**Hand-over note: visit to the harbour services contractor**

The contractor clears floating litter from marinas for port authorities and wants an unmanned catamaran that skims it up, steered by radio or following a set route. Each craft is ordered for one marina, about 60 a year in all. Dock hands with ordinary tools will look after them.

What they need:

- The catch is drink cans and half-litre bottles, 60 mm thick and up. It must hold 60 kg weighed ashore, and at least 140 litres.
- One person gets a full catch out on level ground with a pull of 250 N at most.
- It works at 3 km/h for 8 hours on a charge and turns on the spot between moored boats.
- It floats in 0.3 m of water.
- It goes in their van: 1.8 m long and 1.3 m wide at most, and 100 kg empty, so that four people can carry it.
- A davit may lift it full by only two of its lifting points.
- It will bump quays at 0.5 m/s and must slide along them.
- Swimmers and dogs come close: finger access to moving parts to ISO 13857, and a stop control outside that cuts the drive but keeps the radio link.
- Their chargers give 14.4 V and 30 A. It must charge overnight without being opened.
- A failed drive unit is changed at the quay without opening the hull.
- Salt water and full sun, all season.

Price: they will pay about €15,000, so we need a factory cost under €8,000, with tooling written off over the first 120 craft.

We have the usual general workshop for machining, sheet work, welding and assembly. Within reach are foundries, moulders and formers of plastics, a laminating boatyard, rubber and extrusion suppliers, printing bureaus, coaters and an electronics assembler.

# The design

**1. What the water and the catch demand**

- Drag: a basket 570 mm wide and 200 mm deep in the water, with 0.022 m² of guides beside its mouth, all clogged like a flat plate, takes ½ × 1000 × 0.83² × 0.136 × 1.2 ≈ 56 N at 3 km/h.
- Lifting: the design mass of 72 kg plus 60 kg of catch is 1,295 N, or 648 N on each of two handles.
- Energy: 8 hours is the hard target, so mean power matters more than peak power.

**2. A tunnel with a basket that leaves forward**

Litter enters the open bow and collects in a basket between the pontoons. I considered lifting the basket up through the deck. That needs an opening of about 574 x 1,000 mm in the bridge, which joins the hulls and carries the electronics. So the basket slides out at the bow, the end that reaches the slip first.

The gap between basket and pontoon is about 85 mm at the mouth but 45 mm further aft, where a can would lodge. So a slotted guide of 2 mm sheet is welded to each side of the mouth. It slopes 74 mm outwards and leaves about 22 mm at the waterline. That is less than half a can, so the can meets the guide and slides into the basket.

The van would allow a craft some 140 mm wider. That adds about 32 litres but raises the clogged drag to about 68 N. The basket already has 130 litres behind its ramp (570 × 767 × 296 mm), and the gate that its mouth needs anyway would let it hold some 32 above it, so I keep the narrower craft.

**3. Sixty kilos ashore without lifting**

- Six acetal glides of 38 mm run in two folded aluminium rails. At a friction of 0.25, 660 N of basket and catch needs about 165 N.
- Four wheels hang 2 mm above the keels and take over as the glides leave the rails.
- Two sprung plungers lock the mouth. A third stops the basket after 645 mm, with the middle glides under the rails' last bolts. With no ground under the wheels, the catch then puts 590 × 364 / 233 = 922 N on that pair.
- A 20 mm tube ties the sides together and is the handle.

**4. Two fixed thrusters, no rudder**

One thruster with a rudder would have to give 56 N alone. I estimate 39 N inside a guard, so it falls short, and it could not turn the craft on the spot. Two give 78 N, each 412 mm off the centre line.

Each motor gives 0.5 N m at 3,500 rpm, or 183 W at the shaft, from 24 A at 12.8 V. It drives directly: the propeller is screwed to the magnet bell, so its torque bypasses the 4.9 mm shaft. There is no gearbox or shaft seal; the potted stator runs wet. Thrust ahead presses the rotor's boss on an acetal bush: 51 N on 59 mm² is 0.9 MPa. The bushes will wear and are spares.

**5. Propellers above the keel line, behind mesh**

Each pontoon has a step 120 mm high at the stern. The nozzle hangs there with its lowest point 17 mm above the keel. A stainless trough with 6.5 mm holes closes the space, and a grille of 8 mm squares closes its aft end, so what gets in can get out. The blades are 44 mm from the grille; ISO 13857 asks 15 mm.

A wet-mate plug under the step lets a thruster be changed from outside.

**6. Shells that sixty a year can pay for**

An injection mould for a 1.6 m shell costs at least €100,000, over €800 on each of 120 craft. Hand-laid glass needs cheap moulds and would be lighter, but its labour lands in every craft. I choose ASA sheet, thermoformed on one-sided moulds: cheap tools, short cycles and good resistance to sun. It asks for drafted walls (8° on the bridge, 10° at the deck's shoulder) and large radii, 20 mm on the hull's edges. Mean walls are 4.75 mm in the hull, 3.6 in the coaming and 3.45 in the deck.

The same cost limit puts the thruster's shaped parts in printed PA12, with no moulds.

**7. Eight hours in two narrow hulls**

Four batteries of 36 Ah store 144 × 12.8 = 1,840 Wh, or 230 W for 8 hours. Two lie in each pontoon, and their place sets the trim. Each has its own 40 A fuse. At 30 A they charge in 4.8 hours through a capped deck socket, behind an ideal diode that keeps its pins dead.

**8. Quays and davits**

Ten HDPE wheels stand proud of the fender at the corners, on 6 mm stainless plates. Four strap handles, rated at 1,500 N each, share the deck's flange screws.

**Making**

- Hull, coaming, deck: thermoformed ASA, routed and drilled.
- Thruster base, nozzle, nose cone, propellers, stop-button guard: printed PA12. The bush seats are reamed.
- Thruster mounts, guards, grilles, backing and wheel plates: stainless 316, laser-cut, folded where needed, passivated.
- Axles, bosses, shafts, collars, rotor ends: turned stainless.
- Basket and rails: aluminium 5052, laser-cut and folded. The floor's 900 holes are punched, the tie is sawn 6063 tube, and the basket is TIG stitch-welded.
- Glides, guide wheels, dome and its ring: turned plastic.
- Bulkheads, cradles, trays: ASA sheet. Gaskets: 1.5 mm EPDM. Buoyancy and battery chocks: foam.
- Floor plate, chassis, aerial disc: laser-cut aluminium. Two circuit boards in FR4.
- Bought: motor kits, controllers, autopilot, radio gear, batteries, isolator, enclosure, plungers, handles, lamps, fender, seal.

**Cables**

Battery plus and minus run in pairs so that their fields cancel near the compass. Inside the hull, each motor lead has three cores of 4 mm². Deck, lamp and leak-probe leads end in plugs, and the deck's leads have slack.

**Assembly and service**

1. Bond backing plates and captive nuts to the hull; fit sockets, drains, lamps and camera.
2. Bond in bulkheads, cradles, trays, foam and floor plate; bolt on the rails.
3. Build the thrusters on the bench, hang them under the steps, plug them in, close the guards.
4. Strap in the batteries, bond on the coaming, fit the wheel plates and seal.
5. Fit the tested control box and supply units.
6. Fit fender, aerial and buttons to the deck, plug it in and lower it. Lay on the handles and tighten 21 screws to their stops. The 8 mm sponge closes to 5.5 mm.
7. Slide in the welded basket, then fit its two latches.

For service, six guard screws, four mount bolts and a plug free a thruster. The deck comes off for the batteries. The front ones must be lifted and moved inboard to clear the hatch.

**Check**

- Size: met, 1,628 x 1,157 mm over the wheels, against 1,800 x 1,300.
- Mass: design figure 72 kg. The thick formed shells may bring it to about 82 kg; under 100 either way, to be weighed.
- Catch: 140 litres is missed as long as the mouth is open: 130 litres lie behind the ramp, and nothing holds the 32 that can be heaped above it. The ramp is only 78 mm high, so out of the water part of the 130 can slide over it too. The 60 kg counts ashore, where the floor and its welds have still to be calculated; afloat, the water bears the litter.
- Litter of 60 mm: partly missed. While moving ahead the basket holds it, as its widest slot is 30 mm, and the guides leave about 22 mm beside the mouth, too little for a can. The mouth has no gate, so floating litter can leave when the craft stops or backs. A one-way gate must close it and also hold what is heaped over the ramp. Its hinge, stop and weight have to be worked out; whether litter still pushes it open at 3 km/h is to be tested.
- Pull: to be tested. I calculate 165 N on level ground that the wheels can reach; with nothing under them, the tipping basket presses harder on the rails and needs over 300 N.
- Speed: thrust covers the clogged basket and leaves 22 N for the pontoons, whose drag isn't worked out; to be tested.
- Eight hours: missed with a clogged basket, as 56 N takes about 614 × (56 / 78)^1.5 + 35 = 409 W, or 4.5 hours. Larger batteries or less drag must mend that. Otherwise to be tested. It holds only if the mean stays below 230 W; at the full 52 A the charge lasts 2.8 hours.
- Turning on the spot: to be tested.
- Draught: estimated at 270 mm aft, as she floats about 2.4° by the stern; to be tested.
- Two-point lift: the handles meet it, with 648 N each, or 697 N at 82 kg (986 N on sling legs at 45°), against 1,500 N. The bonded ASA flanges under them are to be tested.
- Quay knock: to be tested. I estimate 195 MPa in a bow wheel plate at 3 kN, against a yield of 205, so the margin is thin. Stopping 142 kg from 0.5 m/s with a force that rises evenly to 3 kN takes 12 mm of give, which isn't shown: the force must be calculated and the plate thickened.
- Sliding along quays: not shown. Amidships the rubber fender touches, not a wheel; a slippery strip there has to be tried.
- Fingers: met, 44 mm against 15 mm at the grille and 25 mm against 5 mm at the trough's holes. The guard costs about a quarter of the thrust.
- Stop: met. The button opens the drive contactor and the radio stays live.
- Charging: met, 4.8 hours, closed.
- Drive change: met for a thruster, from outside, with the craft lifted out of the water. Its motor controller lies in the box, so changing that means taking the deck off. This stays open: if the buyer counts it as drive unit, it must move outside.
- Salt and sun: to be tested over a season. Insulation must be added where the basket's submerged stainless axles touch its aluminium arms.
- Cost: not costed, which must be done before release. Formed shells, printed thruster parts and bought electronics serve it.
- Steering by radio or set route: both are fitted, to be tested.
- Ordinary tools: met, a 10 mm spanner for the deck and hex keys for a thruster.

Two more weak spots: the rails' ends reach an estimated 160 MPa if a full basket is pulled right out, and the 25 litres of foam are not claimed to float a flooded craft.

With no ground under its wheels, a full basket pulled right out would also drop, 660 N on someone's feet. The third plunger must therefore stay locked until the front wheels stand on the ground; how they free it has to be worked out.

I have not yet drawn the gate or this lock into the model that follows. I hold back its release until both are in it and the craft is costed.

design.py (build123d, millimetres) builds the pieces and their assembly, and ends with product, the parts list, where each made piece names the folder of its shop programs. Its other words: bodies: what moves as one, the first standing still; joins: how the copies of a body hold; joints: a tree, each at 0 in the pose drawn; after: joints that move first; holds_by: the pair that keeps a setting, or hand, or load; stops: copies that meet at the end of a range; cables: drawn only; order: each copy with the way it comes from, and how far; show: about six seconds of the product at work; comes_out: pulls right out; in_place: wound, tied or threaded where it sits; carries: the load of its use; yearly: how many are made in a year; spec: the ratings, loads, sizes and flows of such a product; drives: what moves each axis; tools: tool points with their payload. Part 1 of 4:

FILE: design.py
import functools
import math

from build123d import *


# A litter-skimming catamaran drone. x runs to starboard, y forward from the aftmost guide wheel, z up from the keels.

# ---- Plan of the shells. The datum line is the foot of the deck's shoulder; an inset runs inboard from it.
HALF_BEAM, STERN_Y, THROAT_Y = 500, 68, 1440
PARALLEL_Y, SIDE_R, BOW_R = 810, 3550, 850
FLANGE_OUT, FLANGE_CORNER, TRIM, TOOL_BASE = 55, 65, 12, 22
HULL_WALL, COAMING_WALL, DECK_WALL = 4.75, 3.6, 3.45  # the mean of what the draw leaves of each sheet, drawn even
EASE, HULL_EASE = 0.8, 0.4  # a former's radii are this much over concentric, as the sheet stands proud on an edge
HULL_TOP, SEAL_GAP = 384, 5.5
HULL_FLANGE, COAMING_FLANGE = HULL_TOP - HULL_WALL, HULL_TOP + COAMING_WALL
DECK_SEAT = COAMING_FLANGE + SEAL_GAP
DECK_FLANGE = DECK_SEAT + DECK_WALL

# ---- Hull
HULL_R, HULL_BLEND, FLANGE_BLEND, NOSE_R, BOND = 20, 12, 9, 23, 0.06  # edges round enough for a deep draw
PONTOON_X, FLARE_Y = 412, 1080
CHINE_Z, ROOF_Z, STEP_Z, TOP_Z = 103, 340, 120, 400
KEEL_HALF, CHINE_HALF, TOP_HALF, CHINE_R = 50, 73, 89, 40
STEM_X, KEEL_STEM_Y, CHINE_STEM_Y, TOP_STEM_Y, FOREFOOT_Y, FOREFOOT_R = 414, 1500, 1522, 1547, 1410, 130
TRANSOM_Y, TRANSOM_RAKE, RAMP_Y, RAMP_TOP_Y = 99, 5.5, 473, 249
RAMP_SLOPE = (RAMP_Y - RAMP_TOP_Y) / STEP_Z
BRIDGE_INSET, BRIDGE_DRAFT = 22, 8
DRAIN_Y, DRAIN_Z, DRAIN_D, DRAIN_FLANGE = 490, 31, 16, 28  # in the tunnel's walls at the foot of the ramps, where the bilge gathers when the bow is raised
CAMERA_Z, CAMERA_D = 364.4, 12
LAMPS_Y, LAMP_Z, LAMP, LAMP_PAD = (168, 1445), 352, (76, 21, 10), (85, 28)
LAMP_STUD, LOOM_NOSE, LOOM_PLUG_L = (10, 14), (8, 8), 32  # the stud ends in an M8 connector to IEC 61076-2-104, which passes hole, pad and nut

# ---- Deck
SHOULDER_Z, SHOULDER_DRAFT, SHOULDER_CORNER, SHOULDER_R, SHOULDER_BLEND = 435, 10, 34, 15, 7
CROWN_INSET, CHEEK_LEAN, RIDGE_R, CROWN_BLEND = 50, 43, 16, 10
CROWN_ARCHES = [(0, 1385, 488), (235, 1418, 505), (470, 1530, 530)]  # x, y of the forward foot, height
DOME_Y, DOME_Z, DOME_TILT, STOP_X, STOP_Y, SWITCH_Y = 385, 474.8, 5.5, 331, 249, 188
STOP_HOLE, SWITCH_HOLE = 22.3, 19.2  # IEC 60947-5-1 hole for a 22 mm operator; 19 mm panel switch
CHEEK_PORTS_Y, CHEEK_PORT_Z, CHARGE_D, HULL_VENT_D = (590, 520), 460, 24, 20  # charge socket and vent, on the starboard cheek well above the water

# ---- Coaming, seal and fender
COAMING_INSET, LEDGE_Z, HATCH_INSET, HATCH_CORNER = 10.5, 427, 56, 50
SEAL_OUT, SEAL_W, SEAL_T = 19, 20, 8  # it lies flat on the flange, inside the screws
SEAL_STOP_D = 14  # a stop at every screw keeps the gap for the seal
FENDER_IN, FENDER_OUT, FENDER_LIP, FENDER_R, FENDER_GRIP, FENDER_GROOVE = 43, 62, 4, 7, 0.75, (2.5, 1.5)
SKIRT_PLAY, SKIRT_R, FENDER_BUTT = 1, 4, 0.5
GASKET_T, GASKET_SET, GASKET_HOLE = 1.5, 1.25, 5.7  # flat gaskets, free and squeezed; their holes close on the M6 bolts

# ---- Flange bolts, handles and guide wheels
BOLT_OUT, M4_CLEAR, M5_CLEAR, M6_CLEAR = 27, 4.5, 5.5, 6.6
AFT_HANDLE_Y, FORE_HANDLE_Y, SIDE_BOLTS_Y, HORN_BOLT_Y = 125, 1155, (625, 940), 1534
BOW_BOLTS_X, STERN_BOLT_X = (110, 359), 382
NUT_BASE = (23, 1.2)  # open nuts stay under the flange, so the screws suit a flange 2 thicker or thinner
HANDLE_SPAN, HANDLE_W, HANDLE_T, HANDLE_TOE, HANDLE_KNEE, HANDLE_SLOPE, HANDLE_ARCH_R = 188, 24, 5, 14, 10, 61, 61
CAP_L, CAP_T = 24, 3
SLEEVE_D, SLEEVE_H = 12, 4.5  # an eyelet takes the webbing's pull, and lets the screw clamp solidly
WHEEL_PLATE_T, WHEEL_PLATE_EDGE, SPACER_D, SPACER_H = 6, 12, 16, 8
STERN_PLATE_SCREWS, BOW_TOE, BOW_HEEL_Y = [(515, 48), (445, 41)], (412, 1578), 1480  # under the deck, two more screws hold each plate
WHEEL_D, WHEEL_H, WHEEL_R, AXLE_D, AXLE_HEAD, AXLE_PLAY, AXLE_TAP = 40, 16, 3, 12, (20, 3), 0.3, 12
STERN_WHEELS, BOW_WHEELS = [(558.5, 92), (540, 40), (488, 20)], [(466, 1570), (409, 1608)]
WHEEL_PLATE_Z = HULL_FLANGE - SPACER_H - WHEEL_PLATE_T

# ---- Dome and stop guard
RING_D, RING_T, RING_BODY_D, RING_H, RING_BOLT_R, RING_FLOOR, RING_GRIP = 133, 4, 92, 22, 56, 6, 8.15
DOME_THREAD, DOME_PITCH, DOME_SPIGOT, DOME_D, DOME_TOP_D, DOME_H, DOME_SKIRT, DOME_R = 80, 2, 16, 90, 84, 50, 16, 10
RING_BORE, DOME_RELIEF, RELIEF_DEPTH, THREAD_LEAD, AERIAL_HOLE, DOME_BORE, DOME_DEPTH = 68, 4.5, 1.5, 1.5, 12.5, 72, 45  # thread reliefs to DIN 76
DOME_MOUTH, BEDDING_HOLE = (81, 4), 3.9  # the dome's thread starts behind a plain mouth; the sealant closes on the screws
SHROUD_D, SHROUD_H, SHROUD_WALL, SHROUD_FLOOR, SHROUD_GAP = 76, 50, 3, 3, 54
SHROUD_BORE, SHROUD_SCREW_R, SHROUD_BOSS, SHROUD_PILOT, CLIP_X, CLIP_Y, CLIP_DROP = 32, 32, (8, 13), (2.3, 10.5), 220, 340, 8

# ---- Thruster, along its own z with the nose ahead and the pad on +y
THRUSTER_Y, THRUSTER_PAD, PAD_Z, PAD_PITCH = 76, 50, -21, 19  # the pad has the usual four M3 on a 19 square
HUB_R, HUB_WALL, BASE_L, WEB_Z, TUBE_END, STATOR_SEAT, BUSH_D, BUSH_L = 20, 3, 15, (5, 9), -17, 10, 7, 4
TAB_R, TAB_W, TAB_Z, TAB_SCREW_Z, TAB_SCREW_R = (39, 43.5), 8, (-7, 5), -1, 46
DUCT_R, NOZZLE_R, NOZZLE_Z, TAIL_Z, NOSE_L, NOSE_SCREW_X, NOSE_SEAT, LEAD_Y = 39, 48.5, (-38, 6), (-62, -29), 27, 14.5, 5, 11.5
STATOR_D, STATOR_Z, CAN_D, CAN_BORE, CAN_Z, MAGNET_BORE, POLES = 27.4, (-16, -2), 35, 32, (-22, -1), 28.4, 14
ROTOR_Z, ROTOR_BOSS_Z, ROTOR_SCREW_R, SHAFT_D, SHAFT_SEAT, SHAFT_END, SHAFT_FLAT = (-24, -20), -18.2, 10, 4.9, 4, 17, 2.1
ROTOR_SPIGOT, ROTOR_BOSS_D, FLUSH_D, SHAFT_TIGHT, SEAT_L, FLAT_L, LEAD_IN = CAN_BORE - 0.06, 10, 4, 0.03, 8.2, 4, 0.3
E_CLIP, GROOVE_W, BUSH_TIGHT, STATOR_BOND, TAB_PLAY = (3.2, 7, 0.6), 0.7, 0.06, 0.15, 0.1  # DIN 6799: groove, outside, thickness
BUSH_BORE = 5  # pressing closes it by 0.04 and water by 0.01, which leaves the shaft 0.05
STATOR_KEY, LEAD_WAY, INSERT, INSERT_R = (1.6, 0.9), 7, (4, 4), 43.4
COLLAR_D, COLLAR_BORE, COLLAR_Z, SET_SCREW_TURN = 12, 5, (10.1, 16.1), -45
PROP_R, PROP_PITCH, PROP_Z, PROP_END, BLADES = 38, 90, -17, 3, 3
BLADE_ROWS = [(15, 21, 3.2), (28, 30, 2.4), (40, 27, 1.6)]  # radius, chord, thickness

# ---- Thruster mount and guard
MOUNT_Y, MOUNT_HALF, MOUNT_T, MOUNT_H = (8, 238), 74, 3, 15
M3_CLEAR, KEY_HOLE, HULL_LEAD_D = 3.4, 7, 23
SOCKET_NOSE, SOCKET_H, ELBOW = (14, 20), 34, (17, 32)  # the thruster's wet-mate plug, from the socket's sealing face
SOCKET_D, SOCKET_FLATS, SOCKET_FLANGE, SOCKET_NUT = 16, 14, (22, 3), (22, 5)  # bulkhead socket M16 x 1.5 with two flats
SOCKET_HOLE, SOCKET_HOLE_FLATS = SOCKET_D + 0.5, SOCKET_FLATS + 0.3  # the backing plate's flats set the socket's key, so that the elbow points at the thruster
MOUNT_BOLTS, LEAD_HOLE_Y, BACKING = [(x, y) for x in (-40, 40) for y in (137, 213)], 175, (104, 100, 6)
MOUNT_Z, RAIL_Z = STEP_Z - GASKET_SET, ROOF_Z - GASKET_SET
GUARD_T, GUARD_BEND_R, GUARD_SCREWS_Y, GUARD_SCREW_Z = 1.2, 2, (30, 125, 220), 109.5
GUARD_LAP, GUARD_TOE_Y, MESH_MARGIN = 13, 470, 51  # the guard's sides lap the ramp's round edges
MOUNT_NOSE, HORN_ROOT, HORN_Y, HORN_PLAY = 244, 58, 262, 1  # two horns close the corners between step and guard
MESH_D, MESH_PITCH, MESH_ROW, MESH_ROWS, MESH_FIELDS = 6.5, 10, 9, 9, [(30, 130), (146, 246), (262, 420)]
GRILLE_BAR, GRILLE_HOLE = 1.5, 8  # ISO 13857 asks 15 behind a square of 8, and the blades are 44 off

# ---- Basket, from the middle of its aft bottom edge
BASKET_Y, BASKET_Z, BASKET_L, BASKET_HALF, BASKET_H, BASKET_T, BASKET_LIP = 440, 29, 1000, 285, 300, 2, 30
BAYS, POST, SLOT_H, SLOT_BAR, SLOT_BELT, SLOTS_LOW, SLOTS_HIGH, SLOT_Z = 4, 28, 23, 8, 22, 4, 3, 34
FLOOR_END, FLOOR_HALF, FLOOR_LIP, DROP_PITCH, DROP_ROW, DROP_COUNT = 776, 282.5, 24, 28, 14, (25, 36)
FLOOR_TOP = 2 * BASKET_T
DROP = [(0, 11.5, 1), (-5.4, -7, 3.6), (5.4, -7, 3.6)]  # a floor hole: its corners and their radii
RAMP_H, RAMP_CREST, RAMP_SLOT, RAMP_SLOTS = 78, 34, (30, 150, 42), 13
BACK_H, BACK_SLOT, BACK_SLOTS = 296, (10, 100, 18), 29
GLIDES_Y, GLIDE_D, GLIDE_L, GLIDE_R, GLIDE_SINK, GLIDE_SINK_D = (24, 257, 885), 38, 19.5, 4.5, 9.5, 12
GLIDE_CAP = (18, 24)
TIE_Y, TIE_Z, TIE_D, TIE_WALL, HOLE_PLAY = 928, 275, 20, 2, 0.3  # the tie keeps the sides apart at the latches, and is the basket's handle
LATCH_Y, LATCH_Z, LATCH_D, LATCH_PIN, LATCH_TRAVEL = 975, 282, 16, 8, 8
LATCH_L, LATCH_RING, LATCH_KNOB = 26, (22, 5), 31  # a pin goes right through its rail's web, 6 past the inner face and 4.5 at least
CATCH_Y, CATCH_KNOB = 330, 25  # a third plunger, in the port side, stops the basket on its way out
BASKET_WHEEL_OUT, BASKET_WHEEL_Z = 50, 22  # the wheels hang 2 above the keels, and take the load when their glides leave the rails
ARM_T, ARM_W, ARM_LAP, ARM_KNEE, ARM_Z = 4, 24, 60, 5, 47
MOUTH_GUIDE, MOUTH_GUIDE_Z, MOUTH_GUIDE_LAP, MOUTH_GUIDE_SLOTS = (74, 40), (65, 285), 26, (56, 6)  # the gap left at the pontoon is less than half a can
LIP_CORNER, LIP_END = 12, (12, 55)  # the lip narrows round the latch's knob

# ---- Rails, their section
RAIL_Y, RAIL_X, RAIL_T, RAIL_R, RAIL_H, RAIL_TOP, RAIL_LIP = (415, 1435), 311, 3, 4, 45, 51, 22.5
RAIL_BOLT_X, RAIL_BOLTS_Y, RAIL_GASKET_W, BUFFER_D = 279, (470, 590, 1050, 1200, 1350), 38, 20
MOUTH_FLAT, MOUTH_L, MOUTH_FLARE = 4, 20, 25  # the web flares at the mouth, to lead glides and pins in; the lip ends with the channel
GLIDE_Z = RAIL_Z - RAIL_H + RAIL_T + GLIDE_D / 2 + 0.05
BUFFER_Y = BASKET_Y + GLIDES_Y[0] - GLIDE_D / 2 - BUFFER_D / 2
CATCH_D, CATCH_SAG = 12, 1  # the hole for the basket's pins is wide and set low, so that they find it when a full basket hangs in the rails
CATCH_AT = (BASKET_Y + LATCH_Y - RAIL_Y[0], BASKET_Z + LATCH_Z - CATCH_SAG - RAIL_Z)
CATCH_DRAW = LATCH_Y - CATCH_Y  # here the catch drops into that hole, with the middle glides under the rails' last bolts
CATCH_DROP = BASKET_HALF - LATCH_RING[1] + LATCH_L + LATCH_TRAVEL - (RAIL_X - RAIL_T)  # until then the web holds its pin back by so much

# ---- Inside the pontoons
BULKHEAD_T, BULKHEAD_TOP, AFT_BULKHEAD_Y, FORE_BULKHEAD_Y, LIMBER_R = 5, 340, 575, 1160, 15
BATTERY, BATTERY_X, BATTERIES_Y, POST_X, POST_Y, POST_H, FUSE_H = (80, 260, 170), 398, (730, 1010), 20, -105, 6, 18  # the batteries' place sets the trim, slightly by the stern
TRAY_Z, TRAY_T, TRAY_H, TRAY_Y, CRADLES_Y, FORE_CRADLE_Y, CRADLE_TOP = 85, 4, 42, (582, 1158), (680, 805), 1040, 120
TRAY_EAR, STRAP_SLOT, STRAP_SLOT_Z = (50, 140), (28, 6), 122
STRAP_W, STRAP_T, STRAP_HOOK, CHOCK = 25, 1.5, 12, (70, 20, 120)
FUSE_W, BOOT_H, BOOT_WALL, BOOT_STRETCH, PROBE, PROBE_AT = 22, 26, 2, 0.6, (18, 8, 22), (432, 14)
PROBE_SOCKET, PROBE_SOCKET_AT = (20, 20, 14), (462, 315)
STERN_FOAM, BOW_FOAM_Z, BAY_FOAM, BAY_FOAM_Y = (130, 220, 200), (112, 335), (440, 180, 60), 210
BOW_FOAM = [(-60, 0), (48, 0), (24, 250), (-28, 250)]

# ---- Equipment bay
BAY_HALF, BAY_Y, BAY_T = 312, (310, 1372), 1.5
BAY_FLOOR = ROOF_Z + HULL_WALL
BAY_TOP = BAY_FLOOR + BAY_T
BOX, BOX_Y, BOX_WALL, BOX_CORNER, LID_H, COLUMN, BOX_FEET = (560, 400, 88), 820, 4, 10, 26, 24, (240, 212)
VIDEO_AT, VIDEO_BOX, DISC_AT, DISC_D, DISC_T, DISC_POST, DISC_POST_R = (-205, 1305), (80, 80, 52), (200, 1290), 150, 2, 40, 58
COMPASS, COMPASS_Y, COMPASS_POST, COMPASS_TAP = (40, 50, 16), 1200, 80, 12  # forward of all heavy current, and high above the tins in the basket
# On the floor aft of the box stands all that is joined to the batteries for good: case, place and turn
FLOOR_UNITS = {"isolator": ((70, 70, 46), (-25, 455), 0), "monitor": ((44, 70, 30), (62, 455), 0), "charge diode": ((34, 60, 34), (75, 352), 90),
               "charge fuse": ((26, 56, 36), (-5, 352), 90), "control fuse": ((22, 50, 24), (-85, 352), 90)}
STUD_COVER, ISOLATOR_Z, MONITOR_Z, SWITCH_NOSE_Y, DIODE_TAP = (26, 24, 20), 34, 12, 22, 16
# Inside the box, from the middle of its underside
CHASSIS, CHASSIS_Z, CHASSIS_SCREWS, EAR_T, EAR_OUT = (500, 340, 2), 10, (235, 155), 2, 7
CHASSIS_TOP = CHASSIS_Z + CHASSIS[2]
UNITS = {"contactor": ((56, 50, 44), [(0, -110)]), "driver": ((36, 76, 20), [(215, -10), (-215, -10)]), "autopilot": ((44, 94, 28), [(10, 110)]),
         "router": ((84, 74, 25), [(150, 110)]), "receiver": ((22, 46, 14), [(-55, 95)]), "service fuse": ((22, 50, 24), [(-72, -110)])}  # case, places
BOARD_T, BOARD_POST, BOARD_HOLE, BOARD_CORNER = 1.6, 10, 3.2, 3
STANDOFF_D = 4.2
POWER_BOARD, POWER_AT, POWER_HOLES = (160, 80), (0, -10), [(x, y) for x in (-74, 0, 74) for y in (-34, 34)]
POWER_PADS = {"switched": (0, -18), "minus": (18, 20), "driver plus": (62, -16), "driver minus": (62, 16)}
FUSE_X, FUSE_PEG = 32, 2.4
CONTROL_BOARD, CONTROL_AT, CONTROL_HOLES = (110, 70), (-160, 105), [(x, y) for x in (-50, 12, 50) for y in (-30, 30)]
CONTROL_PLUGS = {"supply": (-34, -27), "deck": (-8, -27), "coil": (30, -27), "video": (-32, 27), "router": (-6, 27), "autopilot": (30, 27),
                 "starboard": (-44, 15), "port": (-44, 2)}
FEED_Z, MINUS_X, MOTOR_Z, SOCKET_Z, MONITOR_PLUG_X, DECK_PLUG_X, AERIAL_X, VENT_X, FORE_GLAND_X = 64, 30, 24, 40, 90, 150, -62, -115, 192
POWER_PLUG_L, SIGNAL_PLUG_L, AERIAL_PLUG_L = 72, 58, 36  # from the wall to the cable

BASE, CAP = (Align.CENTER, Align.CENTER, Align.MIN), (Align.CENTER, Align.CENTER, Align.MAX)
SIDES = (1, -1)


# ======== Lines of the craft

def tan(degrees):
    return math.tan(math.radians(degrees))


def side_x(y, inset):
    """Half breadth of the plan at y."""
    return HALF_BEAM - SIDE_R + math.sqrt((SIDE_R - inset) ** 2 - max(y - PARALLEL_Y, 0) ** 2)


def bow_y(x, inset):
    """The hollow bow of the plan at x."""
    return THROAT_Y + BOW_R - math.sqrt((BOW_R + inset) ** 2 - x * x)


def plan(inset, corner=0, z=0):
    """The craft's outline at an inset, with round corners."""
    half, stern, y = HALF_BEAM - inset, STERN_Y + inset, THROAT_Y
    for _ in range(30):  # the horn, where a side meets the hollow bow
        y = bow_y(side_x(y, inset), inset)
    x = side_x(y, inset)
    with BuildSketch(Plane.XY.offset(z), mode=Mode.PRIVATE) as outline:
        with BuildLine():
            Polyline((-half, PARALLEL_Y), (-half, stern), (half, stern), (half, PARALLEL_Y))
            for s in SIDES:
                TangentArc((s * half, PARALLEL_Y), (s * x, y), tangent=(0, 1))
            ThreePointArc((x, y), (0, THROAT_Y - inset), (-x, y))
        make_face()
        if corner:
            fillet([v for v in outline.vertices() if abs(v.Y - PARALLEL_Y) > 1], corner)
    return outline.sketch


def rounded(corners, plane=Plane.XY):
    """A polygon of (x, y) or (x, y, radius) corners."""
    with BuildSketch(plane, mode=Mode.PRIVATE) as shape:
        with BuildLine():
            turning = sum(a[0] * b[1] - a[1] * b[0] for a, b in zip(corners, [*corners[1:], corners[0]]))
            Polyline(*(c[:2] for c in corners[::1 if turning > 0 else -1]), close=True)
        make_face()
        for c in corners:
            if len(c) > 2 and c[2]:
                fillet(shape.vertices().sort_by_distance(c[:2])[0], c[2])
    return shape.sketch


def folded(line, t, radii, plane):
    """The section of a sheet t thick, folded along a middle line with these inside radii."""
    points = [Vector(p) for p in line]
    ways = [(b - a).normalized() for a, b in zip(points, points[1:])]
    left, right = [], []
    for k, p in enumerate(points):
        a, b = ways[max(k - 1, 0)], ways[min(k, len(ways) - 1)]
        out = Vector(-(a + b).Y, (a + b).X) * (t / 2 / (1 + a.dot(b)))
        turn = a.cross(b).Z
        inside = radii[(k - 1) % len(radii)]
        left.append(((p + out).X, (p + out).Y, 0 if abs(turn) < 1e-9 else inside + t * (turn < 0)))
        right.append(((p - out).X, (p - out).Y, 0 if abs(turn) < 1e-9 else inside + t * (turn > 0)))
    return rounded(left + right[::-1], plane)


def ridge(radius, wall, ease=EASE):
    """The radius of an outside edge, a wall further in."""
    return radius - wall + ease * (wall > 0)


def hollow(radius, wall):
    return radius + wall + EASE * (wall > 0)


def at_height(edges, z):
    return [e for e in edges if all(abs((e @ t).Z - z) < 1e-3 for t in (0, 0.3, 1))]


def knuckles(part, least=22):
    """The edges at which two faces meet at a marked angle."""
    faces = {}
    for face in part.faces():
        for edge in face.edges():
            faces.setdefault(edge, []).append(face)
    return [e for e, pair in faces.items() if pair[0].normal_at(e @ 0.5).get_angle(pair[-1].normal_at(e @ 0.5)) > least]


def foot_edges(part, z):
    """Where a wall meets the untrimmed flange."""
    rim = plan(-FLANGE_OUT - TRIM, 0, z).wire()
    return [e for e in at_height(part.edges(), z) if e.distance_to(rim) > 1]


def facing(point, way):
    """A place whose z points that way."""
    return Plane(point, x_dir=(0, 1, 0) if abs(way[0]) > 0.9 else (1, 0, 0), z_dir=way).location


def both(points):
    return [(s * x, y) for s in SIDES for x, y in points]


def four(x, y):
    return both([(x, -y), (x, y)])


def on_side(y):
    return side_x(y, -BOLT_OUT), y


def handle_bolts(y):
    """The two bolts of a starboard handle, a span apart along the flange."""
    (x0, y0), x1 = on_side(y), on_side(y + HANDLE_SPAN)[0]
    return [(x0, y0), (x1, y0 + math.sqrt(HANDLE_SPAN ** 2 - (x1 - x0) ** 2))]


def grille_half(z):
    return KEEL_HALF + (MOUNT_HALF + GUARD_T / 2 - KEEL_HALF) * z / CHINE_Z


UP, DOWN, FORE, AFT = (0, 0, 1), (0, 0, -1), (0, 1, 0), (0, -1, 0)
HANDLES = [handle_bolts(AFT_HANDLE_Y), handle_bolts(FORE_HANDLE_Y)]
STERN_PLATE_BOLTS = [HANDLES[0][0], (STERN_BOLT_X, STERN_Y - BOLT_OUT)]
BOW_PLATE_BOLTS = [on_side(HORN_BOLT_Y), (BOW_BOLTS_X[1], bow_y(BOW_BOLTS_X[1], -BOLT_OUT))]
PLAIN_BOLTS = both([*map(on_side, SIDE_BOLTS_Y), (BOW_BOLTS_X[0], bow_y(BOW_BOLTS_X[0], -BOLT_OUT))]) + [(0, STERN_Y - BOLT_OUT)]
HANDLE_BOLTS, PLATE_BOLTS, CORNER_BOLTS = both([HANDLES[0][1], *HANDLES[1]]), both(STERN_PLATE_BOLTS[1:]) + both(BOW_PLATE_BOLTS), both(HANDLES[0][:1])
FLANGE_BOLTS = PLAIN_BOLTS + PLATE_BOLTS + HANDLE_BOLTS + CORNER_BOLTS
BOW_PLATE_SCREWS = [on_side(BOW_HEEL_Y), BOW_TOE]
PLATE_SCREWS = both(STERN_PLATE_SCREWS + BOW_PLATE_SCREWS)
CAPTIVE_NUTS, SPACERS = PLAIN_BOLTS + HANDLE_BOLTS, both(STERN_PLATE_BOLTS + STERN_PLATE_SCREWS + BOW_PLATE_BOLTS + BOW_PLATE_SCREWS)
WHEELS = both(STERN_WHEELS + BOW_WHEELS)
RAIL_BOLTS = both([(RAIL_BOLT_X, y) for y in RAIL_BOLTS_Y])
STEP_BOLTS = both([(PONTOON_X + x, y) for x, y in MOUNT_BOLTS])
RING_BOLTS = four(*[RING_BOLT_R / math.sqrt(2)] * 2)
DISC_POSTS = [(DISC_POST_R * math.cos(math.radians(a)), DISC_POST_R * math.sin(math.radians(a))) for a in (90, 210, 330)]
BOX_STUDS = [(x, BOX_Y + y) for x, y in four(*BOX_FEET)]
VIDEO_STUDS = [(VIDEO_AT[0] + s * (VIDEO_BOX[0] / 2 + EAR_OUT), VIDEO_AT[1]) for s in SIDES]
ON_FLOOR = {name: Location((x, y, BAY_TOP), (0, 0, turn)) for name, (_, (x, y), turn) in FLOOR_UNITS.items()}
SUPPLY_STUDS = [tuple((ON_FLOOR[name] * Pos(s * (case[0] / 2 + EAR_OUT), 0)).position)[:2] for name, (case, *_) in FLOOR_UNITS.items() for s in SIDES]
COMPASS_STUDS = both([(COMPASS[0] / 2 + EAR_OUT, COMPASS_Y)])
SHROUD_SCREWS = [(SHROUD_SCREW_R * math.cos(math.radians(a)), SHROUD_SCREW_R * math.sin(math.radians(a))) for a in (90, 210, 330)]
DISC_STUDS = [(DISC_AT[0] + x, DISC_AT[1] + y) for x, y in DISC_POSTS]
FLOOR_STUDS = VIDEO_STUDS + DISC_STUDS + SUPPLY_STUDS + COMPASS_STUDS
UNIT_STUDS = [(x + s * (case[0] / 2 + EAR_OUT), y) for case, places in UNITS.values() for x, y in places for s in SIDES]
BOARD_POSTS = [(at[0] + x, at[1] + y) for at, holes in ((POWER_AT, POWER_HOLES), (CONTROL_AT, CONTROL_HOLES)) for x, y in holes]
PAD_SCREWS = [(x, THRUSTER_Y + PAD_Z + y) for x, y in four(PAD_PITCH / 2, PAD_PITCH / 2)]

DOME_SEAT = Location((0, DOME_Y, DOME_Z), (DOME_TILT, 0, 0))
CAMERA_SEAT = facing((0, THROAT_Y - BRIDGE_INSET - (HULL_TOP - CAMERA_Z) * tan(BRIDGE_DRAFT), CAMERA_Z), (0, 1, -tan(BRIDGE_DRAFT)))
BILGE_SLOPE = (CHINE_HALF - KEEL_HALF) / CHINE_Z
DRAIN_SEATS = [facing((s * (PONTOON_X - KEEL_HALF - DRAIN_Z * BILGE_SLOPE), DRAIN_Y, DRAIN_Z), (-s, 0, -BILGE_SLOPE)) for s in SIDES]
CHARGE_SEAT, HULL_VENT_SEAT = [facing((HALF_BEAM - CROWN_INSET - (CHEEK_PORT_Z - SHOULDER_Z) * tan(CHEEK_LEAN), y, CHEEK_PORT_Z), (1, 0, tan(CHEEK_LEAN))) for y in CHEEK_PORTS_Y]
THRUSTER_Z = MOUNT_Z - MOUNT_T - THRUSTER_PAD
THRUSTERS = [Plane((s * PONTOON_X, THRUSTER_Y, THRUSTER_Z), x_dir=(-1, 0, 0), z_dir=FORE).location for s in SIDES]
IN_BOX, IN_BASKET = Pos(0, BOX_Y, BAY_TOP), Pos(0, BASKET_Y, BASKET_Z)
MAIN_GLAND, MINUS_GLAND, PLUG_SEAT, AERIAL_SEAT, VENT_SEAT, MONITOR_SEAT = [
    facing((x, -BOX[1] / 2, z), AFT) for x, z in ((0, FEED_Z), (MINUS_X, FEED_Z), (DECK_PLUG_X, SOCKET_Z), (AERIAL_X, SOCKET_Z), (VENT_X, FEED_Z), (MONITOR_PLUG_X, SOCKET_Z))]
MOTOR_SEATS, COMPASS_SEAT = [facing((s * UNITS["driver"][1][0][0], -BOX[1] / 2, MOTOR_Z), AFT) for s in SIDES], facing((0, BOX[1] / 2, MOTOR_Z), FORE)
FORE_GLANDS, SIDE_SEATS = [facing((s * FORE_GLAND_X, BOX[1] / 2, FEED_Z), FORE) for s in SIDES], [facing((s * BOX[0] / 2, 0, SOCKET_Z), (s, 0, 0)) for s in SIDES]
BOX_PORTS = {20: MOTOR_SEATS, 16: [MAIN_GLAND, MINUS_GLAND, PLUG_SEAT, MONITOR_SEAT, COMPASS_SEAT, *SIDE_SEATS], 12: [AERIAL_SEAT, VENT_SEAT, *FORE_GLANDS]}
DIODE_PORT = facing((0, -FLOOR_UNITS["charge diode"][0][1] / 2, FLOOR_UNITS["charge diode"][0][2] / 2), AFT)
SWITCH_PORT = facing((-FLOOR_UNITS["isolator"][0][0] / 2, SWITCH_NOSE_Y, ISOLATOR_Z), (-1, 0, 0))


# ======== Hull, coaming and deck

def water_line(z, half, stem, nose):
    """A level outline of the starboard pontoon: straight aft, two arcs forward, a round nose."""
    inner, outer, ends = PONTOON_X - half, PONTOON_X + half, []
    for x, start, s in ((outer, PARALLEL_Y, 1), (inner, FLARE_Y, -1)):
        dx, dy = s * (x - STEM_X), stem - nose - start
        turn = math.atan2(dy, (dx * dx + dy * dy - nose * nose) / (2 * (dx - nose)) - dx)
        ends.append((STEM_X + s * nose * math.cos(turn), stem - nose + nose * math.sin(turn)))
    with BuildSketch(Plane.XY.offset(z), mode=Mode.PRIVATE) as line:
        with BuildLine():
            Polyline((inner, FLARE_Y), (inner, 0), (outer, 0), (outer, PARALLEL_Y))
            TangentArc((outer, PARALLEL_Y), ends[0], tangent=(0, 1))
            ThreePointArc(ends[0], (STEM_X, stem), ends[1])
            TangentArc((inner, FLARE_Y), ends[1], tangent=(0, 1))
        make_face()
    return line.sketch


@functools.cache
def pontoon(wall):
    """The starboard pontoon as a solid: its outside, or what lies a wall further in."""
    lead = lambda slope: wall * (math.hypot(1, slope) - slope)
    step, chine, nose, stem = STEP_Z + wall, CHINE_Z + wall / 7, NOSE_R - wall, wall + HULL_EASE / 2 * (wall > 0)
    with BuildPart(mode=Mode.PRIVATE) as body:
        loft([water_line(wall, KEEL_HALF - lead(BILGE_SLOPE), KEEL_STEM_Y - lead((CHINE_STEM_Y - KEEL_STEM_Y) / CHINE_Z), nose),
              water_line(chine, CHINE_HALF - wall, CHINE_STEM_Y - stem, nose),
              water_line(TOP_Z, TOP_HALF - wall, TOP_STEM_Y - stem, nose)], ruled=True)
        fillet([e for e in at_height(body.edges(), chine) if e.center().Y > 1], CHINE_R - wall)
        # the side view: forefoot, keel, ramp, step and transom
        forefoot, transom = FOREFOOT_Y + FOREFOOT_R - wall, TRANSOM_Y + lead(tan(TRANSOM_RAKE))
        extrude(rounded([(forefoot, wall, FOREFOOT_R - wall), (RAMP_Y + lead(RAMP_SLOPE), wall, 60 - wall),
                         (RAMP_TOP_Y + lead(RAMP_SLOPE), step, 20 + wall), (transom, step, HULL_R + 4 - wall),
                         (transom - (TOP_Z + 5 - step) * tan(TRANSOM_RAKE), TOP_Z + 5), (-5, TOP_Z + 5), (-5, -10),
                         (2 * THROAT_Y, -10), (2 * THROAT_Y, CHINE_Z + 40), (forefoot, CHINE_Z + 40)], Plane.YZ),
                amount=2 * HALF_BEAM, mode=Mode.SUBTRACT)
        fillet([e for e in knuckles(body.part, 20) if e.center().Z < TOP_Z - 10], ridge(HULL_R, wall, HULL_EASE))
    return body.part


@functools.cache
def hull_body(wall):
    """Pontoons and bridge under a slab whose underside is the flange: the hull's outside, or the room inside it."""
    flange, roof = HULL_FLANGE + wall, ROOF_Z + wall
    with BuildPart(mode=Mode.PRIVATE) as body:
        inset = BRIDGE_INSET + wall * math.hypot(1, tan(BRIDGE_DRAFT))
        loft([plan(inset + (HULL_TOP - z) * tan(BRIDGE_DRAFT), 0, z) for z in (roof, TOP_Z)], ruled=True)
        Box(2 * PONTOON_X, 4 * THROAT_Y, 4 * TOP_Z, mode=Mode.INTERSECT)
        fillet([e for e in at_height(body.edges(), roof) if abs(e.center().X) < 1], ridge(HULL_R, wall, HULL_EASE))
        add([pontoon(wall), pontoon(wall).mirror(Plane.YZ)])
        fillet([e for e in knuckles(body.part) if ROOF_Z - 1 < e.center().Z < TOP_Z - 1], HULL_BLEND + wall)
        extrude(plan(-FLANGE_OUT - TRIM, 0, flange), amount=TOOL_BASE)
        fillet(foot_edges(body.part, flange), FLANGE_BLEND + wall)
    return body.part


def on_topside(s, y, z):
    """A place on a pontoon's outer side, square to it, with its x level."""
    side = Solid.make_loft([water_line(*line, NOSE_R).wire() for line in ((CHINE_Z, CHINE_HALF, CHINE_STEM_Y), (TOP_Z, TOP_HALF, TOP_STEM_Y))], ruled=True)
    point, normal = max(side.find_intersection_points(Axis((0, y, z), (1, 0, 0))), key=lambda hit: hit[0].X)
    return Plane((s * point.X, y, z), x_dir=(-normal.Y, s * normal.X, 0), z_dir=(s * normal.X, normal.Y, normal.Z)).location


LAMP_SEATS = [on_topside(s, y, LAMP_Z) for s in SIDES for y in LAMPS_Y]
HULL_HOLES = [*((Location((x, y, STEP_Z), (180, 0, 0)), d) for points, d in ((STEP_BOLTS, M6_CLEAR), (both([(PONTOON_X, LEAD_HOLE_Y)]), HULL_LEAD_D)) for x, y in points),
              *((seat, DRAIN_D + 0.5) for seat in DRAIN_SEATS), *((seat, LAMP_STUD[0] + 0.5) for seat in LAMP_SEATS), (CAMERA_SEAT, CAMERA_D + 0.5)]


def make_hull():
    with BuildPart() as hull:
        add(hull_body(0))
        add(hull_body(HULL_WALL), mode=Mode.SUBTRACT)
        extrude(plan(-FLANGE_OUT, FLANGE_CORNER, -1), amount=HULL_TOP + 5, mode=Mode.INTERSECT)
        with Locations(*((x, y, z) for points, z in ((FLANGE_BOLTS + PLATE_SCREWS, HULL_TOP), (RAIL_BOLTS, ROOF_Z)) for x, y in points)):
            Cylinder(M6_CLEAR / 2, 3 * HULL_WALL, mode=Mode.SUBTRACT)
        for size in sorted({d for _, d in HULL_HOLES}):
            with Locations(*(seat for seat, d in HULL_HOLES if d == size)):
                Cylinder(size / 2, 2.4 * HULL_WALL, mode=Mode.SUBTRACT)
    return hull.part


def shoulder(inset, foot, top, wall):
    """A drafted step on its untrimmed flange: its outside, or the room inside it."""
    with BuildPart(mode=Mode.PRIVATE) as body:
        rings = [(inset + wall * math.hypot(1, tan(SHOULDER_DRAFT)) + (z - DECK_FLANGE) * tan(SHOULDER_DRAFT), z) for z in (foot - wall, top - wall)]
        loft([plan(i, SHOULDER_CORNER - i, z) for i, z in rings], ruled=True)
        fillet(at_height(body.edges(), top - wall), ridge(SHOULDER_R, wall))
        extrude(plan(-FLANGE_OUT - TRIM, 0, foot - wall), amount=-TOOL_BASE)
        fillet(foot_edges(body.part, foot - wall), hollow(SHOULDER_BLEND, wall))
    return body.part


@functools.cache
def coaming_body(wall):
    return shoulder(COAMING_INSET, COAMING_FLANGE, LEDGE_Z, wall)


def make_coaming():
    with BuildPart() as coaming:
        add(coaming_body(0))
        add(coaming_body(COAMING_WALL), mode=Mode.SUBTRACT)
        extrude(plan(-FLANGE_OUT, FLANGE_CORNER, HULL_TOP - 5), amount=100, mode=Mode.INTERSECT)
        extrude(plan(HATCH_INSET, HATCH_CORNER, HULL_TOP), amount=100, mode=Mode.SUBTRACT)
        with Locations(*((x, y, HULL_TOP) for x, y in FLANGE_BOLTS + PLATE_SCREWS)):
            Cylinder(M6_CLEAR / 2, 3 * COAMING_WALL, mode=Mode.SUBTRACT)
    return coaming.part


def arch(x, foot, top, wall):
    """A section of the crown along the craft, carried on below the shoulder."""
    stern = STERN_Y + CROWN_INSET
    half, rise, middle = (foot - stern) / 2, top - SHOULDER_Z, (foot + stern) / 2
    radius = (half * half + rise * rise) / (2 * rise)
    ends = [(y, top - radius + math.sqrt((radius - wall) ** 2 - (y - middle) ** 2)) for y in (stern - 60, foot + 60)]
    with BuildSketch(Plane.YZ.offset(x), mode=Mode.PRIVATE) as section:
        with BuildLine():
            ThreePointArc(ends[0], (middle, top - wall), ends[1])
            Polyline(ends[1], (ends[1][0], HULL_TOP), (ends[0][0], HULL_TOP), ends[0])
        make_face()
    return section.sketch


@functools.cache
def vault(wall):
    """The starboard half of the crown, before its cheek is cut."""
    with BuildPart(mode=Mode.PRIVATE) as half:
        loft([arch(*row, wall) for row in CROWN_ARCHES])
    return half.part


def on_crown(x, y):
    """A place on the deck's outside, square to it."""
    point, normal = max(vault(0).find_intersection_points(Axis((x, y, 0), UP)), key=lambda hit: hit[0].Z)
    return Plane(point, x_dir=Vector(FORE).cross(normal), z_dir=normal).location


def under_crown(place):
    """Where a place's axis comes out on the deck's inside, facing in."""
    axis = Axis(Plane(place).origin, Plane(place).z_dir)
    return place * Location((0, 0, -min((point - axis.position).length for point, _ in vault(DECK_WALL).find_intersection_points(axis))), (180, 0, 0))


STOP_SEAT, SWITCH_SEAT = [on_crown(STOP_X, y) for y in (STOP_Y, SWITCH_Y)]
CLIP_SEATS = [under_crown(on_crown(STOP_X, CLIP_Y)), under_crown(on_crown(CLIP_X, SWITCH_Y)) * Rot(0, 0, 90)]


@functools.cache
def deck_body(wall):
    """Flange, shoulder and crown as one solid: the deck's outside, or the room inside it."""
    with BuildPart(mode=Mode.PRIVATE) as crown:
        add(vault(wall))
        foot = HALF_BEAM - CROWN_INSET - wall * math.hypot(1, tan(CHEEK_LEAN))
        low, high = [(foot - (z - SHOULDER_Z) * tan(CHEEK_LEAN), z) for z in (HULL_TOP - 5, SHOULDER_Z + 105)]
        cheek = rounded([low, (700, low[1]), (700, high[1]), high], Plane.XZ.offset(-PARALLEL_Y))
        extrude(cheek, amount=PARALLEL_Y, mode=Mode.SUBTRACT)
        revolve(cheek.faces(), Axis((HALF_BEAM - SIDE_R, PARALLEL_Y, 0), UP), 16, mode=Mode.SUBTRACT)
        fillet([e for e in knuckles(crown.part) if e.center().Z > SHOULDER_Z and e.center().X > HALF_BEAM / 2], ridge(RIDGE_R, wall))
        extrude(plan(CROWN_INSET / 2, 0, SHOULDER_Z - wall - 2), amount=200, mode=Mode.INTERSECT)
        mirror(about=Plane.YZ)
    with BuildPart(mode=Mode.PRIVATE) as body:
        add(shoulder(0, DECK_FLANGE, SHOULDER_Z, wall))
        add(crown.part)
        fillet([e for e in knuckles(body.part, 4) if abs(e.center().Z + wall - SHOULDER_Z) < 0.01], hollow(CROWN_BLEND, wall))
    return body.part


DECK_HOLES = [(STOP_SEAT, STOP_HOLE), (SWITCH_SEAT, SWITCH_HOLE), (DOME_SEAT, 24), *((DOME_SEAT * Pos(*p), M4_CLEAR) for p in RING_BOLTS),
              *((STOP_SEAT * Pos(*p), M3_CLEAR) for p in SHROUD_SCREWS), (CHARGE_SEAT, CHARGE_D + 0.5), (HULL_VENT_SEAT, HULL_VENT_D + 0.5)]


def make_deck():
    with BuildPart() as deck:
        add(deck_body(0))
        add(deck_body(DECK_WALL), mode=Mode.SUBTRACT)
        extrude(plan(-FLANGE_OUT, FLANGE_CORNER, DECK_SEAT - 5), amount=200, mode=Mode.INTERSECT)
        with Locations(*((x, y, DECK_FLANGE) for x, y in FLANGE_BOLTS)):
            Cylinder(M6_CLEAR / 2, 3 * DECK_WALL, mode=Mode.SUBTRACT)
        for size in sorted({d for _, d in DECK_HOLES}):
            with Locations(*(seat for seat, d in DECK_HOLES if d == size)):
                Cylinder(size / 2, 6 * DECK_WALL, mode=Mode.SUBTRACT)
    return deck.part


def make_deck_seal():
    """Soft sponge strip on the coaming's flange, drawn at its free thickness. The screws draw the deck straight down on it to their stops: 31%, some 1.5 kN in all."""
    with BuildPart() as seal:
        for out, mode in ((SEAL_OUT, Mode.ADD), (SEAL_OUT - SEAL_W, Mode.SUBTRACT)):
            extrude(plan(-out, SHOULDER_CORNER + out, COAMING_FLANGE), amount=SEAL_T, mode=mode)
    return seal.part


def make_fender():
    """An edge trim with two rubbing ribs. Its metal-cored jaws, drawn closer than the deck's flange, are bonded to it and come off with it; its skirt hangs free before the hull's edge."""
    low, high, corner = HULL_FLANGE - SKIRT_PLAY, DECK_FLANGE + FENDER_LIP, FLANGE_CORNER - FLANGE_OUT
    width, depth = FENDER_GROOVE
    ring = lambda out, z: plan(-out, corner + out, z)
    with BuildPart() as fender:
        extrude(ring(FENDER_OUT, low), amount=high - low)
        fillet(at_height(fender.edges(), high), FENDER_R)
        fillet(at_height(fender.edges(), low), SKIRT_R)
        extrude(ring(FENDER_OUT + depth, (low + high) / 2), amount=width / 2, both=True, mode=Mode.SUBTRACT)
        extrude(ring(FENDER_OUT - depth, (low + high) / 2), amount=width / 2, both=True)
        extrude(ring(FENDER_IN, low), amount=50, mode=Mode.SUBTRACT)
        extrude(ring(FLANGE_OUT + 0.1, DECK_SEAT + FENDER_GRIP), amount=DECK_WALL - 2 * FENDER_GRIP, mode=Mode.SUBTRACT)
        extrude(ring(FLANGE_OUT + SKIRT_PLAY, low), amount=DECK_SEAT - FENDER_LIP - low, mode=Mode.SUBTRACT)
        with Locations((0, 0, low)):  # its ends meet in a bonded butt at the middle of the stern
            Box(FENDER_BUTT, 2 * STERN_Y, high - low, align=BASE, mode=Mode.SUBTRACT)
    return fender.part


# ======== Handles and guide wheels

def make_handle():
    foot, knee, z = HANDLE_SPAN / 2 + HANDLE_TOE, HANDLE_SPAN / 2 - HANDLE_TOE - HANDLE_KNEE * 0.75, HANDLE_T / 2
    line = [(-foot, z), (-knee, z), (0, z + knee * tan(HANDLE_SLOPE)), (knee, z), (foot, z)]
    with BuildPart() as handle:
        extrude(folded(line, HANDLE_T, (HANDLE_KNEE, HANDLE_ARCH_R), Plane.YZ), amount=HANDLE_W / 2, both=True)
        with GridLocations(0, HANDLE_SPAN, 1, 2):
            Cylinder(SLEEVE_D / 2, 3 * HANDLE_T, mode=Mode.SUBTRACT)
    return handle.part


def make_handle_sleeve():
    return tube(M6_CLEAR, SLEEVE_D, SLEEVE_H)


def make_handle_cap():
    with BuildPart() as cap:
        with BuildSketch():
            RectangleRounded(HANDLE_W, CAP_L, 5)
            Circle(M6_CLEAR / 2, mode=Mode.SUBTRACT)
        extrude(amount=CAP_T)
        fillet(cap.faces().sort_by(Axis.Z)[-1].outer_wire().edges(), CAP_T / 2)
    return cap.part


def wheel_plate(bolts, screws, wheels, outline):
    """A corner plate that wraps round the hull, from the first of its bolts."""
    local = lambda points: [(x - bolts[0][0], y - bolts[0][1]) for x, y in points]
    with BuildPart() as plate:
        with BuildSketch():
            add(rounded(local(outline)))
            offset(amount=WHEEL_PLATE_EDGE + 8)
            offset(amount=-8)
            with Locations(*local(bolts + screws + wheels)):
                Circle(M6_CLEAR / 2, mode=Mode.SUBTRACT)
        extrude(amount=WHEEL_PLATE_T)
    return plate.part


def make_stern_wheel_plate():
    side, stern = STERN_PLATE_BOLTS
    return wheel_plate(STERN_PLATE_BOLTS, STERN_PLATE_SCREWS, STERN_WHEELS, [side, *STERN_WHEELS, stern, (500, 46), (526, 70)])


def make_bow_wheel_plate():
    """The boss at its toe stands close behind the front wheel, and the one at its heel keeps a knock from tipping it."""
    (side, bow), heel = BOW_PLATE_BOLTS, BOW_PLATE_SCREWS[0]
    return wheel_plate(BOW_PLATE_BOLTS, BOW_PLATE_SCREWS, BOW_WHEELS, [heel, *BOW_WHEELS, bow, (398, 1566), (440, 1564), side])


def turned(corners):
    """A solid of revolution about z, from (radius, z) or (radius, z, fillet) corners."""
    with BuildPart(mode=Mode.PRIVATE) as part:
        revolve(rounded(corners, Plane.XZ).faces(), Axis.Z)
    return part.part


def make_plate_spacer():
    """Welded on a wheel plate, it is the nut of the screw above it."""
    with BuildPart() as boss:
        Cylinder(SPACER_D / 2, SPACER_H, align=BASE)
        chamfer(boss.edges().group_by(Axis.Z)[-1], 0.5)
        Hole(3)  # M6
    return boss.part


def make_guide_wheel():
    with BuildPart() as wheel:
        Cylinder(WHEEL_D / 2, WHEEL_H, align=BASE)
        fillet(wheel.edges().filter_by(GeomType.CIRCLE), WHEEL_R)
        Hole(AXLE_D / 2)
    return wheel.part


def make_wheel_axle():
    """A headed pin, screwed to its plate or arm; z = 0 is that face."""
    length = WHEEL_H + 2 * AXLE_PLAY
    with BuildPart() as axle:
        Cylinder((AXLE_D - AXLE_PLAY / 2) / 2, length, align=CAP)
        chamfer(axle.edges().group_by(Axis.Z)[-1], 0.5)
        with Locations((0, 0, -length)):
            Cylinder(AXLE_HEAD[0] / 2, AXLE_HEAD[1], align=CAP)
        Cylinder(3, AXLE_TAP, align=CAP, mode=Mode.SUBTRACT)  # M6
        Cylinder(2.5, AXLE_TAP + 3, align=CAP, mode=Mode.SUBTRACT)
    return axle.part


# ======== Deck fittings

def make_dome_ring():
    top = RING_H + DOME_SPIGOT
    with BuildPart() as ring:
        Cylinder(RING_D / 2, RING_T, align=BASE)
        Cylinder(RING_BODY_D / 2, RING_H, align=BASE)
        Cylinder(DOME_THREAD / 2, top, align=BASE)  # M80 x 2
        chamfer(ring.edges().group_by(Axis.Z)[-1], THREAD_LEAD)
        with Locations((0, 0, RING_H)):  # thread relief
            Cylinder(DOME_THREAD / 2, DOME_RELIEF, align=BASE, mode=Mode.SUBTRACT)
            Cylinder(DOME_THREAD / 2 - RELIEF_DEPTH, DOME_RELIEF, align=BASE)
        with Locations((0, 0, RING_FLOOR)):
            Cylinder(RING_BORE / 2, top, align=BASE, mode=Mode.SUBTRACT)
        Hole(AERIAL_HOLE / 2)
        with Locations(*RING_BOLTS):
            Hole(M4_CLEAR / 2)
    return ring.part

def make_dome():
    with BuildPart() as dome:
        Cylinder(DOME_D / 2, DOME_SKIRT, align=BASE)
        with Locations((0, 0, DOME_SKIRT)):
            Cone(DOME_D / 2, DOME_TOP_D / 2, DOME_H - DOME_SKIRT, align=BASE)
        fillet(dome.edges().group_by(Axis.Z)[-1], DOME_R)
        Cylinder(DOME_THREAD / 2, DOME_SPIGOT + 2 * DOME_RELIEF, align=BASE, mode=Mode.SUBTRACT)  # M80 x 2 and its run-out
        Cylinder(DOME_MOUTH[0] / 2, DOME_MOUTH[1], align=BASE, mode=Mode.SUBTRACT)
        Cylinder(DOME_BORE / 2, DOME_DEPTH, align=BASE, mode=Mode.SUBTRACT)
    return dome.part


def make_dome_gasket():
    with BuildPart() as gasket:
        Cylinder(DOME_D / 2, GASKET_T, align=BASE)
        Hole(DOME_THREAD / 2)
    return gasket.part


def make_ring_bedding():
    """Sealant between the flat ring and the crown."""
    with BuildPart() as bedding:
        with BuildSketch(Plane(DOME_SEAT)):
            Circle(RING_D / 2)
            Circle(RING_BORE / 2, mode=Mode.SUBTRACT)
            with Locations(*RING_BOLTS):
                Circle(BEDDING_HOLE / 2, mode=Mode.SUBTRACT)
        extrude(amount=-RING_GRIP)
        add(vault(0), mode=Mode.SUBTRACT)
        add(vault(0).mirror(Plane.YZ), mode=Mode.SUBTRACT)
    return bedding.part


def make_guard_gasket():
    with BuildPart() as gasket:
        Cylinder(SHROUD_D / 2, GASKET_T, align=BASE)
        Hole(STOP_HOLE / 2)
        with Locations(*SHROUD_SCREWS):
            Hole(M3_CLEAR / 2)
    return gasket.part


def make_stop_guard():
    """A collar against chance knocks, open aft for the hand; three screws from inside the deck hold it, in blind holes."""
    with BuildPart() as guard:
        Cylinder(SHROUD_D / 2, SHROUD_H, align=BASE)
        with Locations((0, 0, SHROUD_FLOOR)):
            Cylinder(SHROUD_D / 2 - SHROUD_WALL, SHROUD_H, align=BASE, mode=Mode.SUBTRACT)
        extrude(rounded([(-SHROUD_GAP / 2, SHROUD_FLOOR, 8), (SHROUD_GAP / 2, SHROUD_FLOOR, 8), (SHROUD_GAP / 2 + 5, SHROUD_H + 1), (-SHROUD_GAP / 2 - 5, SHROUD_H + 1)], Plane.XZ),
                amount=SHROUD_D, mode=Mode.SUBTRACT)
        Hole(SHROUD_BORE / 2)
        with Locations(*SHROUD_SCREWS):
            Cylinder(SHROUD_BOSS[0] / 2, SHROUD_BOSS[1], align=BASE)
            Cylinder(SHROUD_PILOT[0] / 2, SHROUD_PILOT[1], align=BASE, mode=Mode.SUBTRACT)
    return guard.part


# ======== Thrusters

ARM_SEATS = [Rot(0, 0, a) * Location((TAB_SCREW_R, 0, TAB_SCREW_Z), (0, 90, 0)) for a in (0, 90, 180, 270)]
ARM_INSERTS = [seat * Pos(0, 0, INSERT_R - TAB_SCREW_R) for seat in ARM_SEATS]
PAD_SEATS = [facing((x, THRUSTER_PAD, PAD_Z + z), FORE) for x, z in four(PAD_PITCH / 2, PAD_PITCH / 2)]


def foil(radius, z, chord, thickness, pitch=90):
    """An oval section square to the x axis, its chord at that angle to the plane of rotation."""
    with BuildSketch(Plane.YZ.offset(radius), mode=Mode.PRIVATE) as section:
        with Locations((0, z)):
            Ellipse(chord / 2, thickness / 2, rotation=pitch)
    return section.sketch


def ogive(radius, base, tip):
    """A pointed cone with curved flanks."""
    with BuildPart(mode=Mode.PRIVATE) as cone:
        with BuildSketch(Plane.XZ):
            with BuildLine():
                TangentArc((radius, base), (0, tip), tangent=(0, tip - base))
                Polyline((0, tip), (0, base), (radius, base))
            make_face()
        revolve(axis=Axis.Z)
    return cone.part


def make_thruster_base():
    """Hub, bearing tube and four streamlined arms with tabs for the nozzle."""
    with BuildPart() as arm:
        loft([foil(HUB_R - 2, BASE_L / 2, BASE_L - 1, 4.4), foil(TAB_R[0] + 1, TAB_SCREW_Z, 10, 6)])
        with BuildSketch(Plane.XY.offset(TAB_Z[0])):
            Circle(TAB_R[1])
            Circle(TAB_R[0], mode=Mode.SUBTRACT)
            Rectangle(NOZZLE_R, TAB_W, align=(Align.MIN, Align.CENTER), mode=Mode.INTERSECT)
        extrude(amount=TAB_Z[1] - TAB_Z[0])
    with BuildPart() as base:
        Cylinder(HUB_R, BASE_L, align=BASE)
        with PolarLocations(0, 4):
            add(arm.part)
        Cylinder(HUB_R - HUB_WALL, WEB_Z[0], align=BASE, mode=Mode.SUBTRACT)
        with Locations((0, 0, WEB_Z[1])):
            Cylinder(HUB_R - HUB_WALL, BASE_L, align=BASE, mode=Mode.SUBTRACT)
        with GridLocations(2 * NOSE_SCREW_X, 0, 2, 1):
            Cylinder(3.6, BASE_L, align=BASE)
        with GridLocations(2 * NOSE_SCREW_X + 3, 0, 2, 1):
            Box(3, 7.2, BASE_L, align=BASE)
        with GridLocations(2 * NOSE_SCREW_X, 0, 2, 1):
            with Locations((0, 0, BASE_L)):
                Hole(1.15, 11)
        with Locations((0, 0, WEB_Z[0])):
            Cylinder(STATOR_SEAT / 2 + 1.5, WEB_Z[0] - STATOR_Z[1], align=CAP)
            Cylinder(STATOR_SEAT / 2 - STATOR_BOND, WEB_Z[0] - TUBE_END, align=CAP)
        with Locations((0, 0, STATOR_Z[0])):  # key for the stator
            Box(STATOR_SEAT / 2 + STATOR_KEY[1], STATOR_KEY[0], STATOR_Z[1] - STATOR_Z[0], align=(Align.MIN, Align.CENTER, Align.MIN))
        Hole(BUSH_D / 2)  # reamed H7
        with Locations((0, LEAD_Y)):
            Hole(LEAD_WAY / 2)
        with Locations(*ARM_INSERTS):
            Hole(INSERT[0] / 2, INSERT[1] + 1)
        with Locations(Rot(0, 0, SET_SCREW_TURN) * Pos(HUB_R, 0, BASE_L)):  # way for the key to the collar
            Box(3 * HUB_WALL, 4, 8, mode=Mode.SUBTRACT)
    return base.part


def make_nozzle():
    """The duct with its pad, and the tail cone on four vanes."""
    aft, front = NOZZLE_Z
    with BuildPart() as nozzle:
        add(turned([(DUCT_R + 3.5, front, 2), (NOZZLE_R, front, 2.5), (NOZZLE_R, -8, 8), (NOZZLE_R - 1.5, -14, 8), (NOZZLE_R - 2, aft, 1.5),
                    (DUCT_R + 3.5, aft, 1.5), (DUCT_R, aft + 9, 12), (DUCT_R, front - 6, 6)]))
        with BuildSketch(Plane.XZ.offset(-THRUSTER_PAD)):
            with Locations((0, PAD_Z)):
                RectangleRounded(PAD_PITCH + 10, PAD_PITCH + 10, 5)
        extrude(amount=THRUSTER_PAD - DUCT_R - 3.5)
        add(ogive(HUB_R, TAIL_Z[1] - 5, TAIL_Z[0]))
        with Locations((0, 0, TAIL_Z[1])):
            Cylinder(HUB_R, 5, align=CAP)
        vane = loft([foil(r, aft + 4.5, 7, 2.6) for r in (HUB_R - 2, DUCT_R + 4.5)], mode=Mode.PRIVATE)
        with PolarLocations(0, 4, 45):
            add(vane)
        with Locations((0, 0, TAIL_Z[1])):
            Cylinder(HUB_R - HUB_WALL, 10, align=CAP, mode=Mode.SUBTRACT)
        with BuildSketch(Plane.XY.offset(TAB_Z[0])):  # pockets for the arms' tabs
            Rectangle(2 * NOZZLE_R, TAB_W + 0.4)
            Rectangle(TAB_W + 0.4, 2 * NOZZLE_R)
            Circle(TAB_R[1] + TAB_PLAY, mode=Mode.INTERSECT)
        extrude(amount=BASE_L, mode=Mode.SUBTRACT)
        with Locations(*ARM_SEATS):
            Hole(M3_CLEAR / 2, 5)
            Cylinder(3.2, 6, align=BASE, mode=Mode.SUBTRACT)
        with Locations(*PAD_SEATS):
            Hole(INSERT[0] / 2, INSERT[1] + 2)
    return nozzle.part


def make_nose_cone():
    with BuildPart() as nose:
        add(ogive(HUB_R, 0, NOSE_L))
        with BuildSketch():  # spigot, clocked by the base's screw bosses
            Circle(HUB_R - HUB_WALL - 0.2)
            Circle(HUB_R - HUB_WALL - 1.8, mode=Mode.SUBTRACT)
            Rectangle(2 * HUB_R, 9, mode=Mode.SUBTRACT)
        extrude(amount=-2)
        Cylinder(COLLAR_D / 2 + 3, 6, align=BASE, mode=Mode.SUBTRACT)
        with BuildSketch():  # an open slot, so that the cone comes off past the lead and its plug
            with Locations((0, LEAD_Y + HUB_R / 2)):
                SlotCenterToCenter(HUB_R, LEAD_WAY, rotation=90)
        extrude(amount=NOSE_L, both=True, mode=Mode.SUBTRACT)
        with GridLocations(2 * NOSE_SCREW_X, 0, 2, 1):
            Hole(1.6)
            with Locations((0, 0, NOSE_SEAT)):
                Cylinder(3.1, NOSE_L, align=BASE, mode=Mode.SUBTRACT)
    return nose.part


def make_left_propeller():
    """A cup that slips over the magnet bell, with three blades of constant pitch."""
    with BuildPart() as blade:
        loft([foil(r, PROP_Z, chord, thickness, -math.degrees(math.atan(PROP_PITCH / (2 * math.pi * r)))) for r, chord, thickness in BLADE_ROWS])
        Cylinder(PROP_R, 4 * PROP_R, rotation=(0, 0, 180), mode=Mode.INTERSECT)
    with BuildPart() as prop:
        with Locations((0, 0, CAN_Z[1])):
            Cylinder(HUB_R, CAN_Z[1] - ROTOR_Z[0] + PROP_END, align=CAP)
        with PolarLocations(0, BLADES, 30):
            add(blade.part)
        with Locations((0, 0, ROTOR_Z[0])):
            Cylinder(CAN_D / 2 + 0.15, PROP_R, align=BASE, mode=Mode.SUBTRACT)
        with GridLocations(2 * ROTOR_SCREW_R, 0, 2, 1):
            Hole(1.7)
        with GridLocations(0, 2 * ROTOR_SCREW_R, 1, 2):  # water flushes the motor through these
            Hole(FLUSH_D / 2)
        Hole(E_CLIP[1] / 2 + 0.5)
    return prop.part


def make_right_propeller():
    with BuildPart() as prop:
        mirror(make_left_propeller(), about=Plane.YZ)
    return prop.part
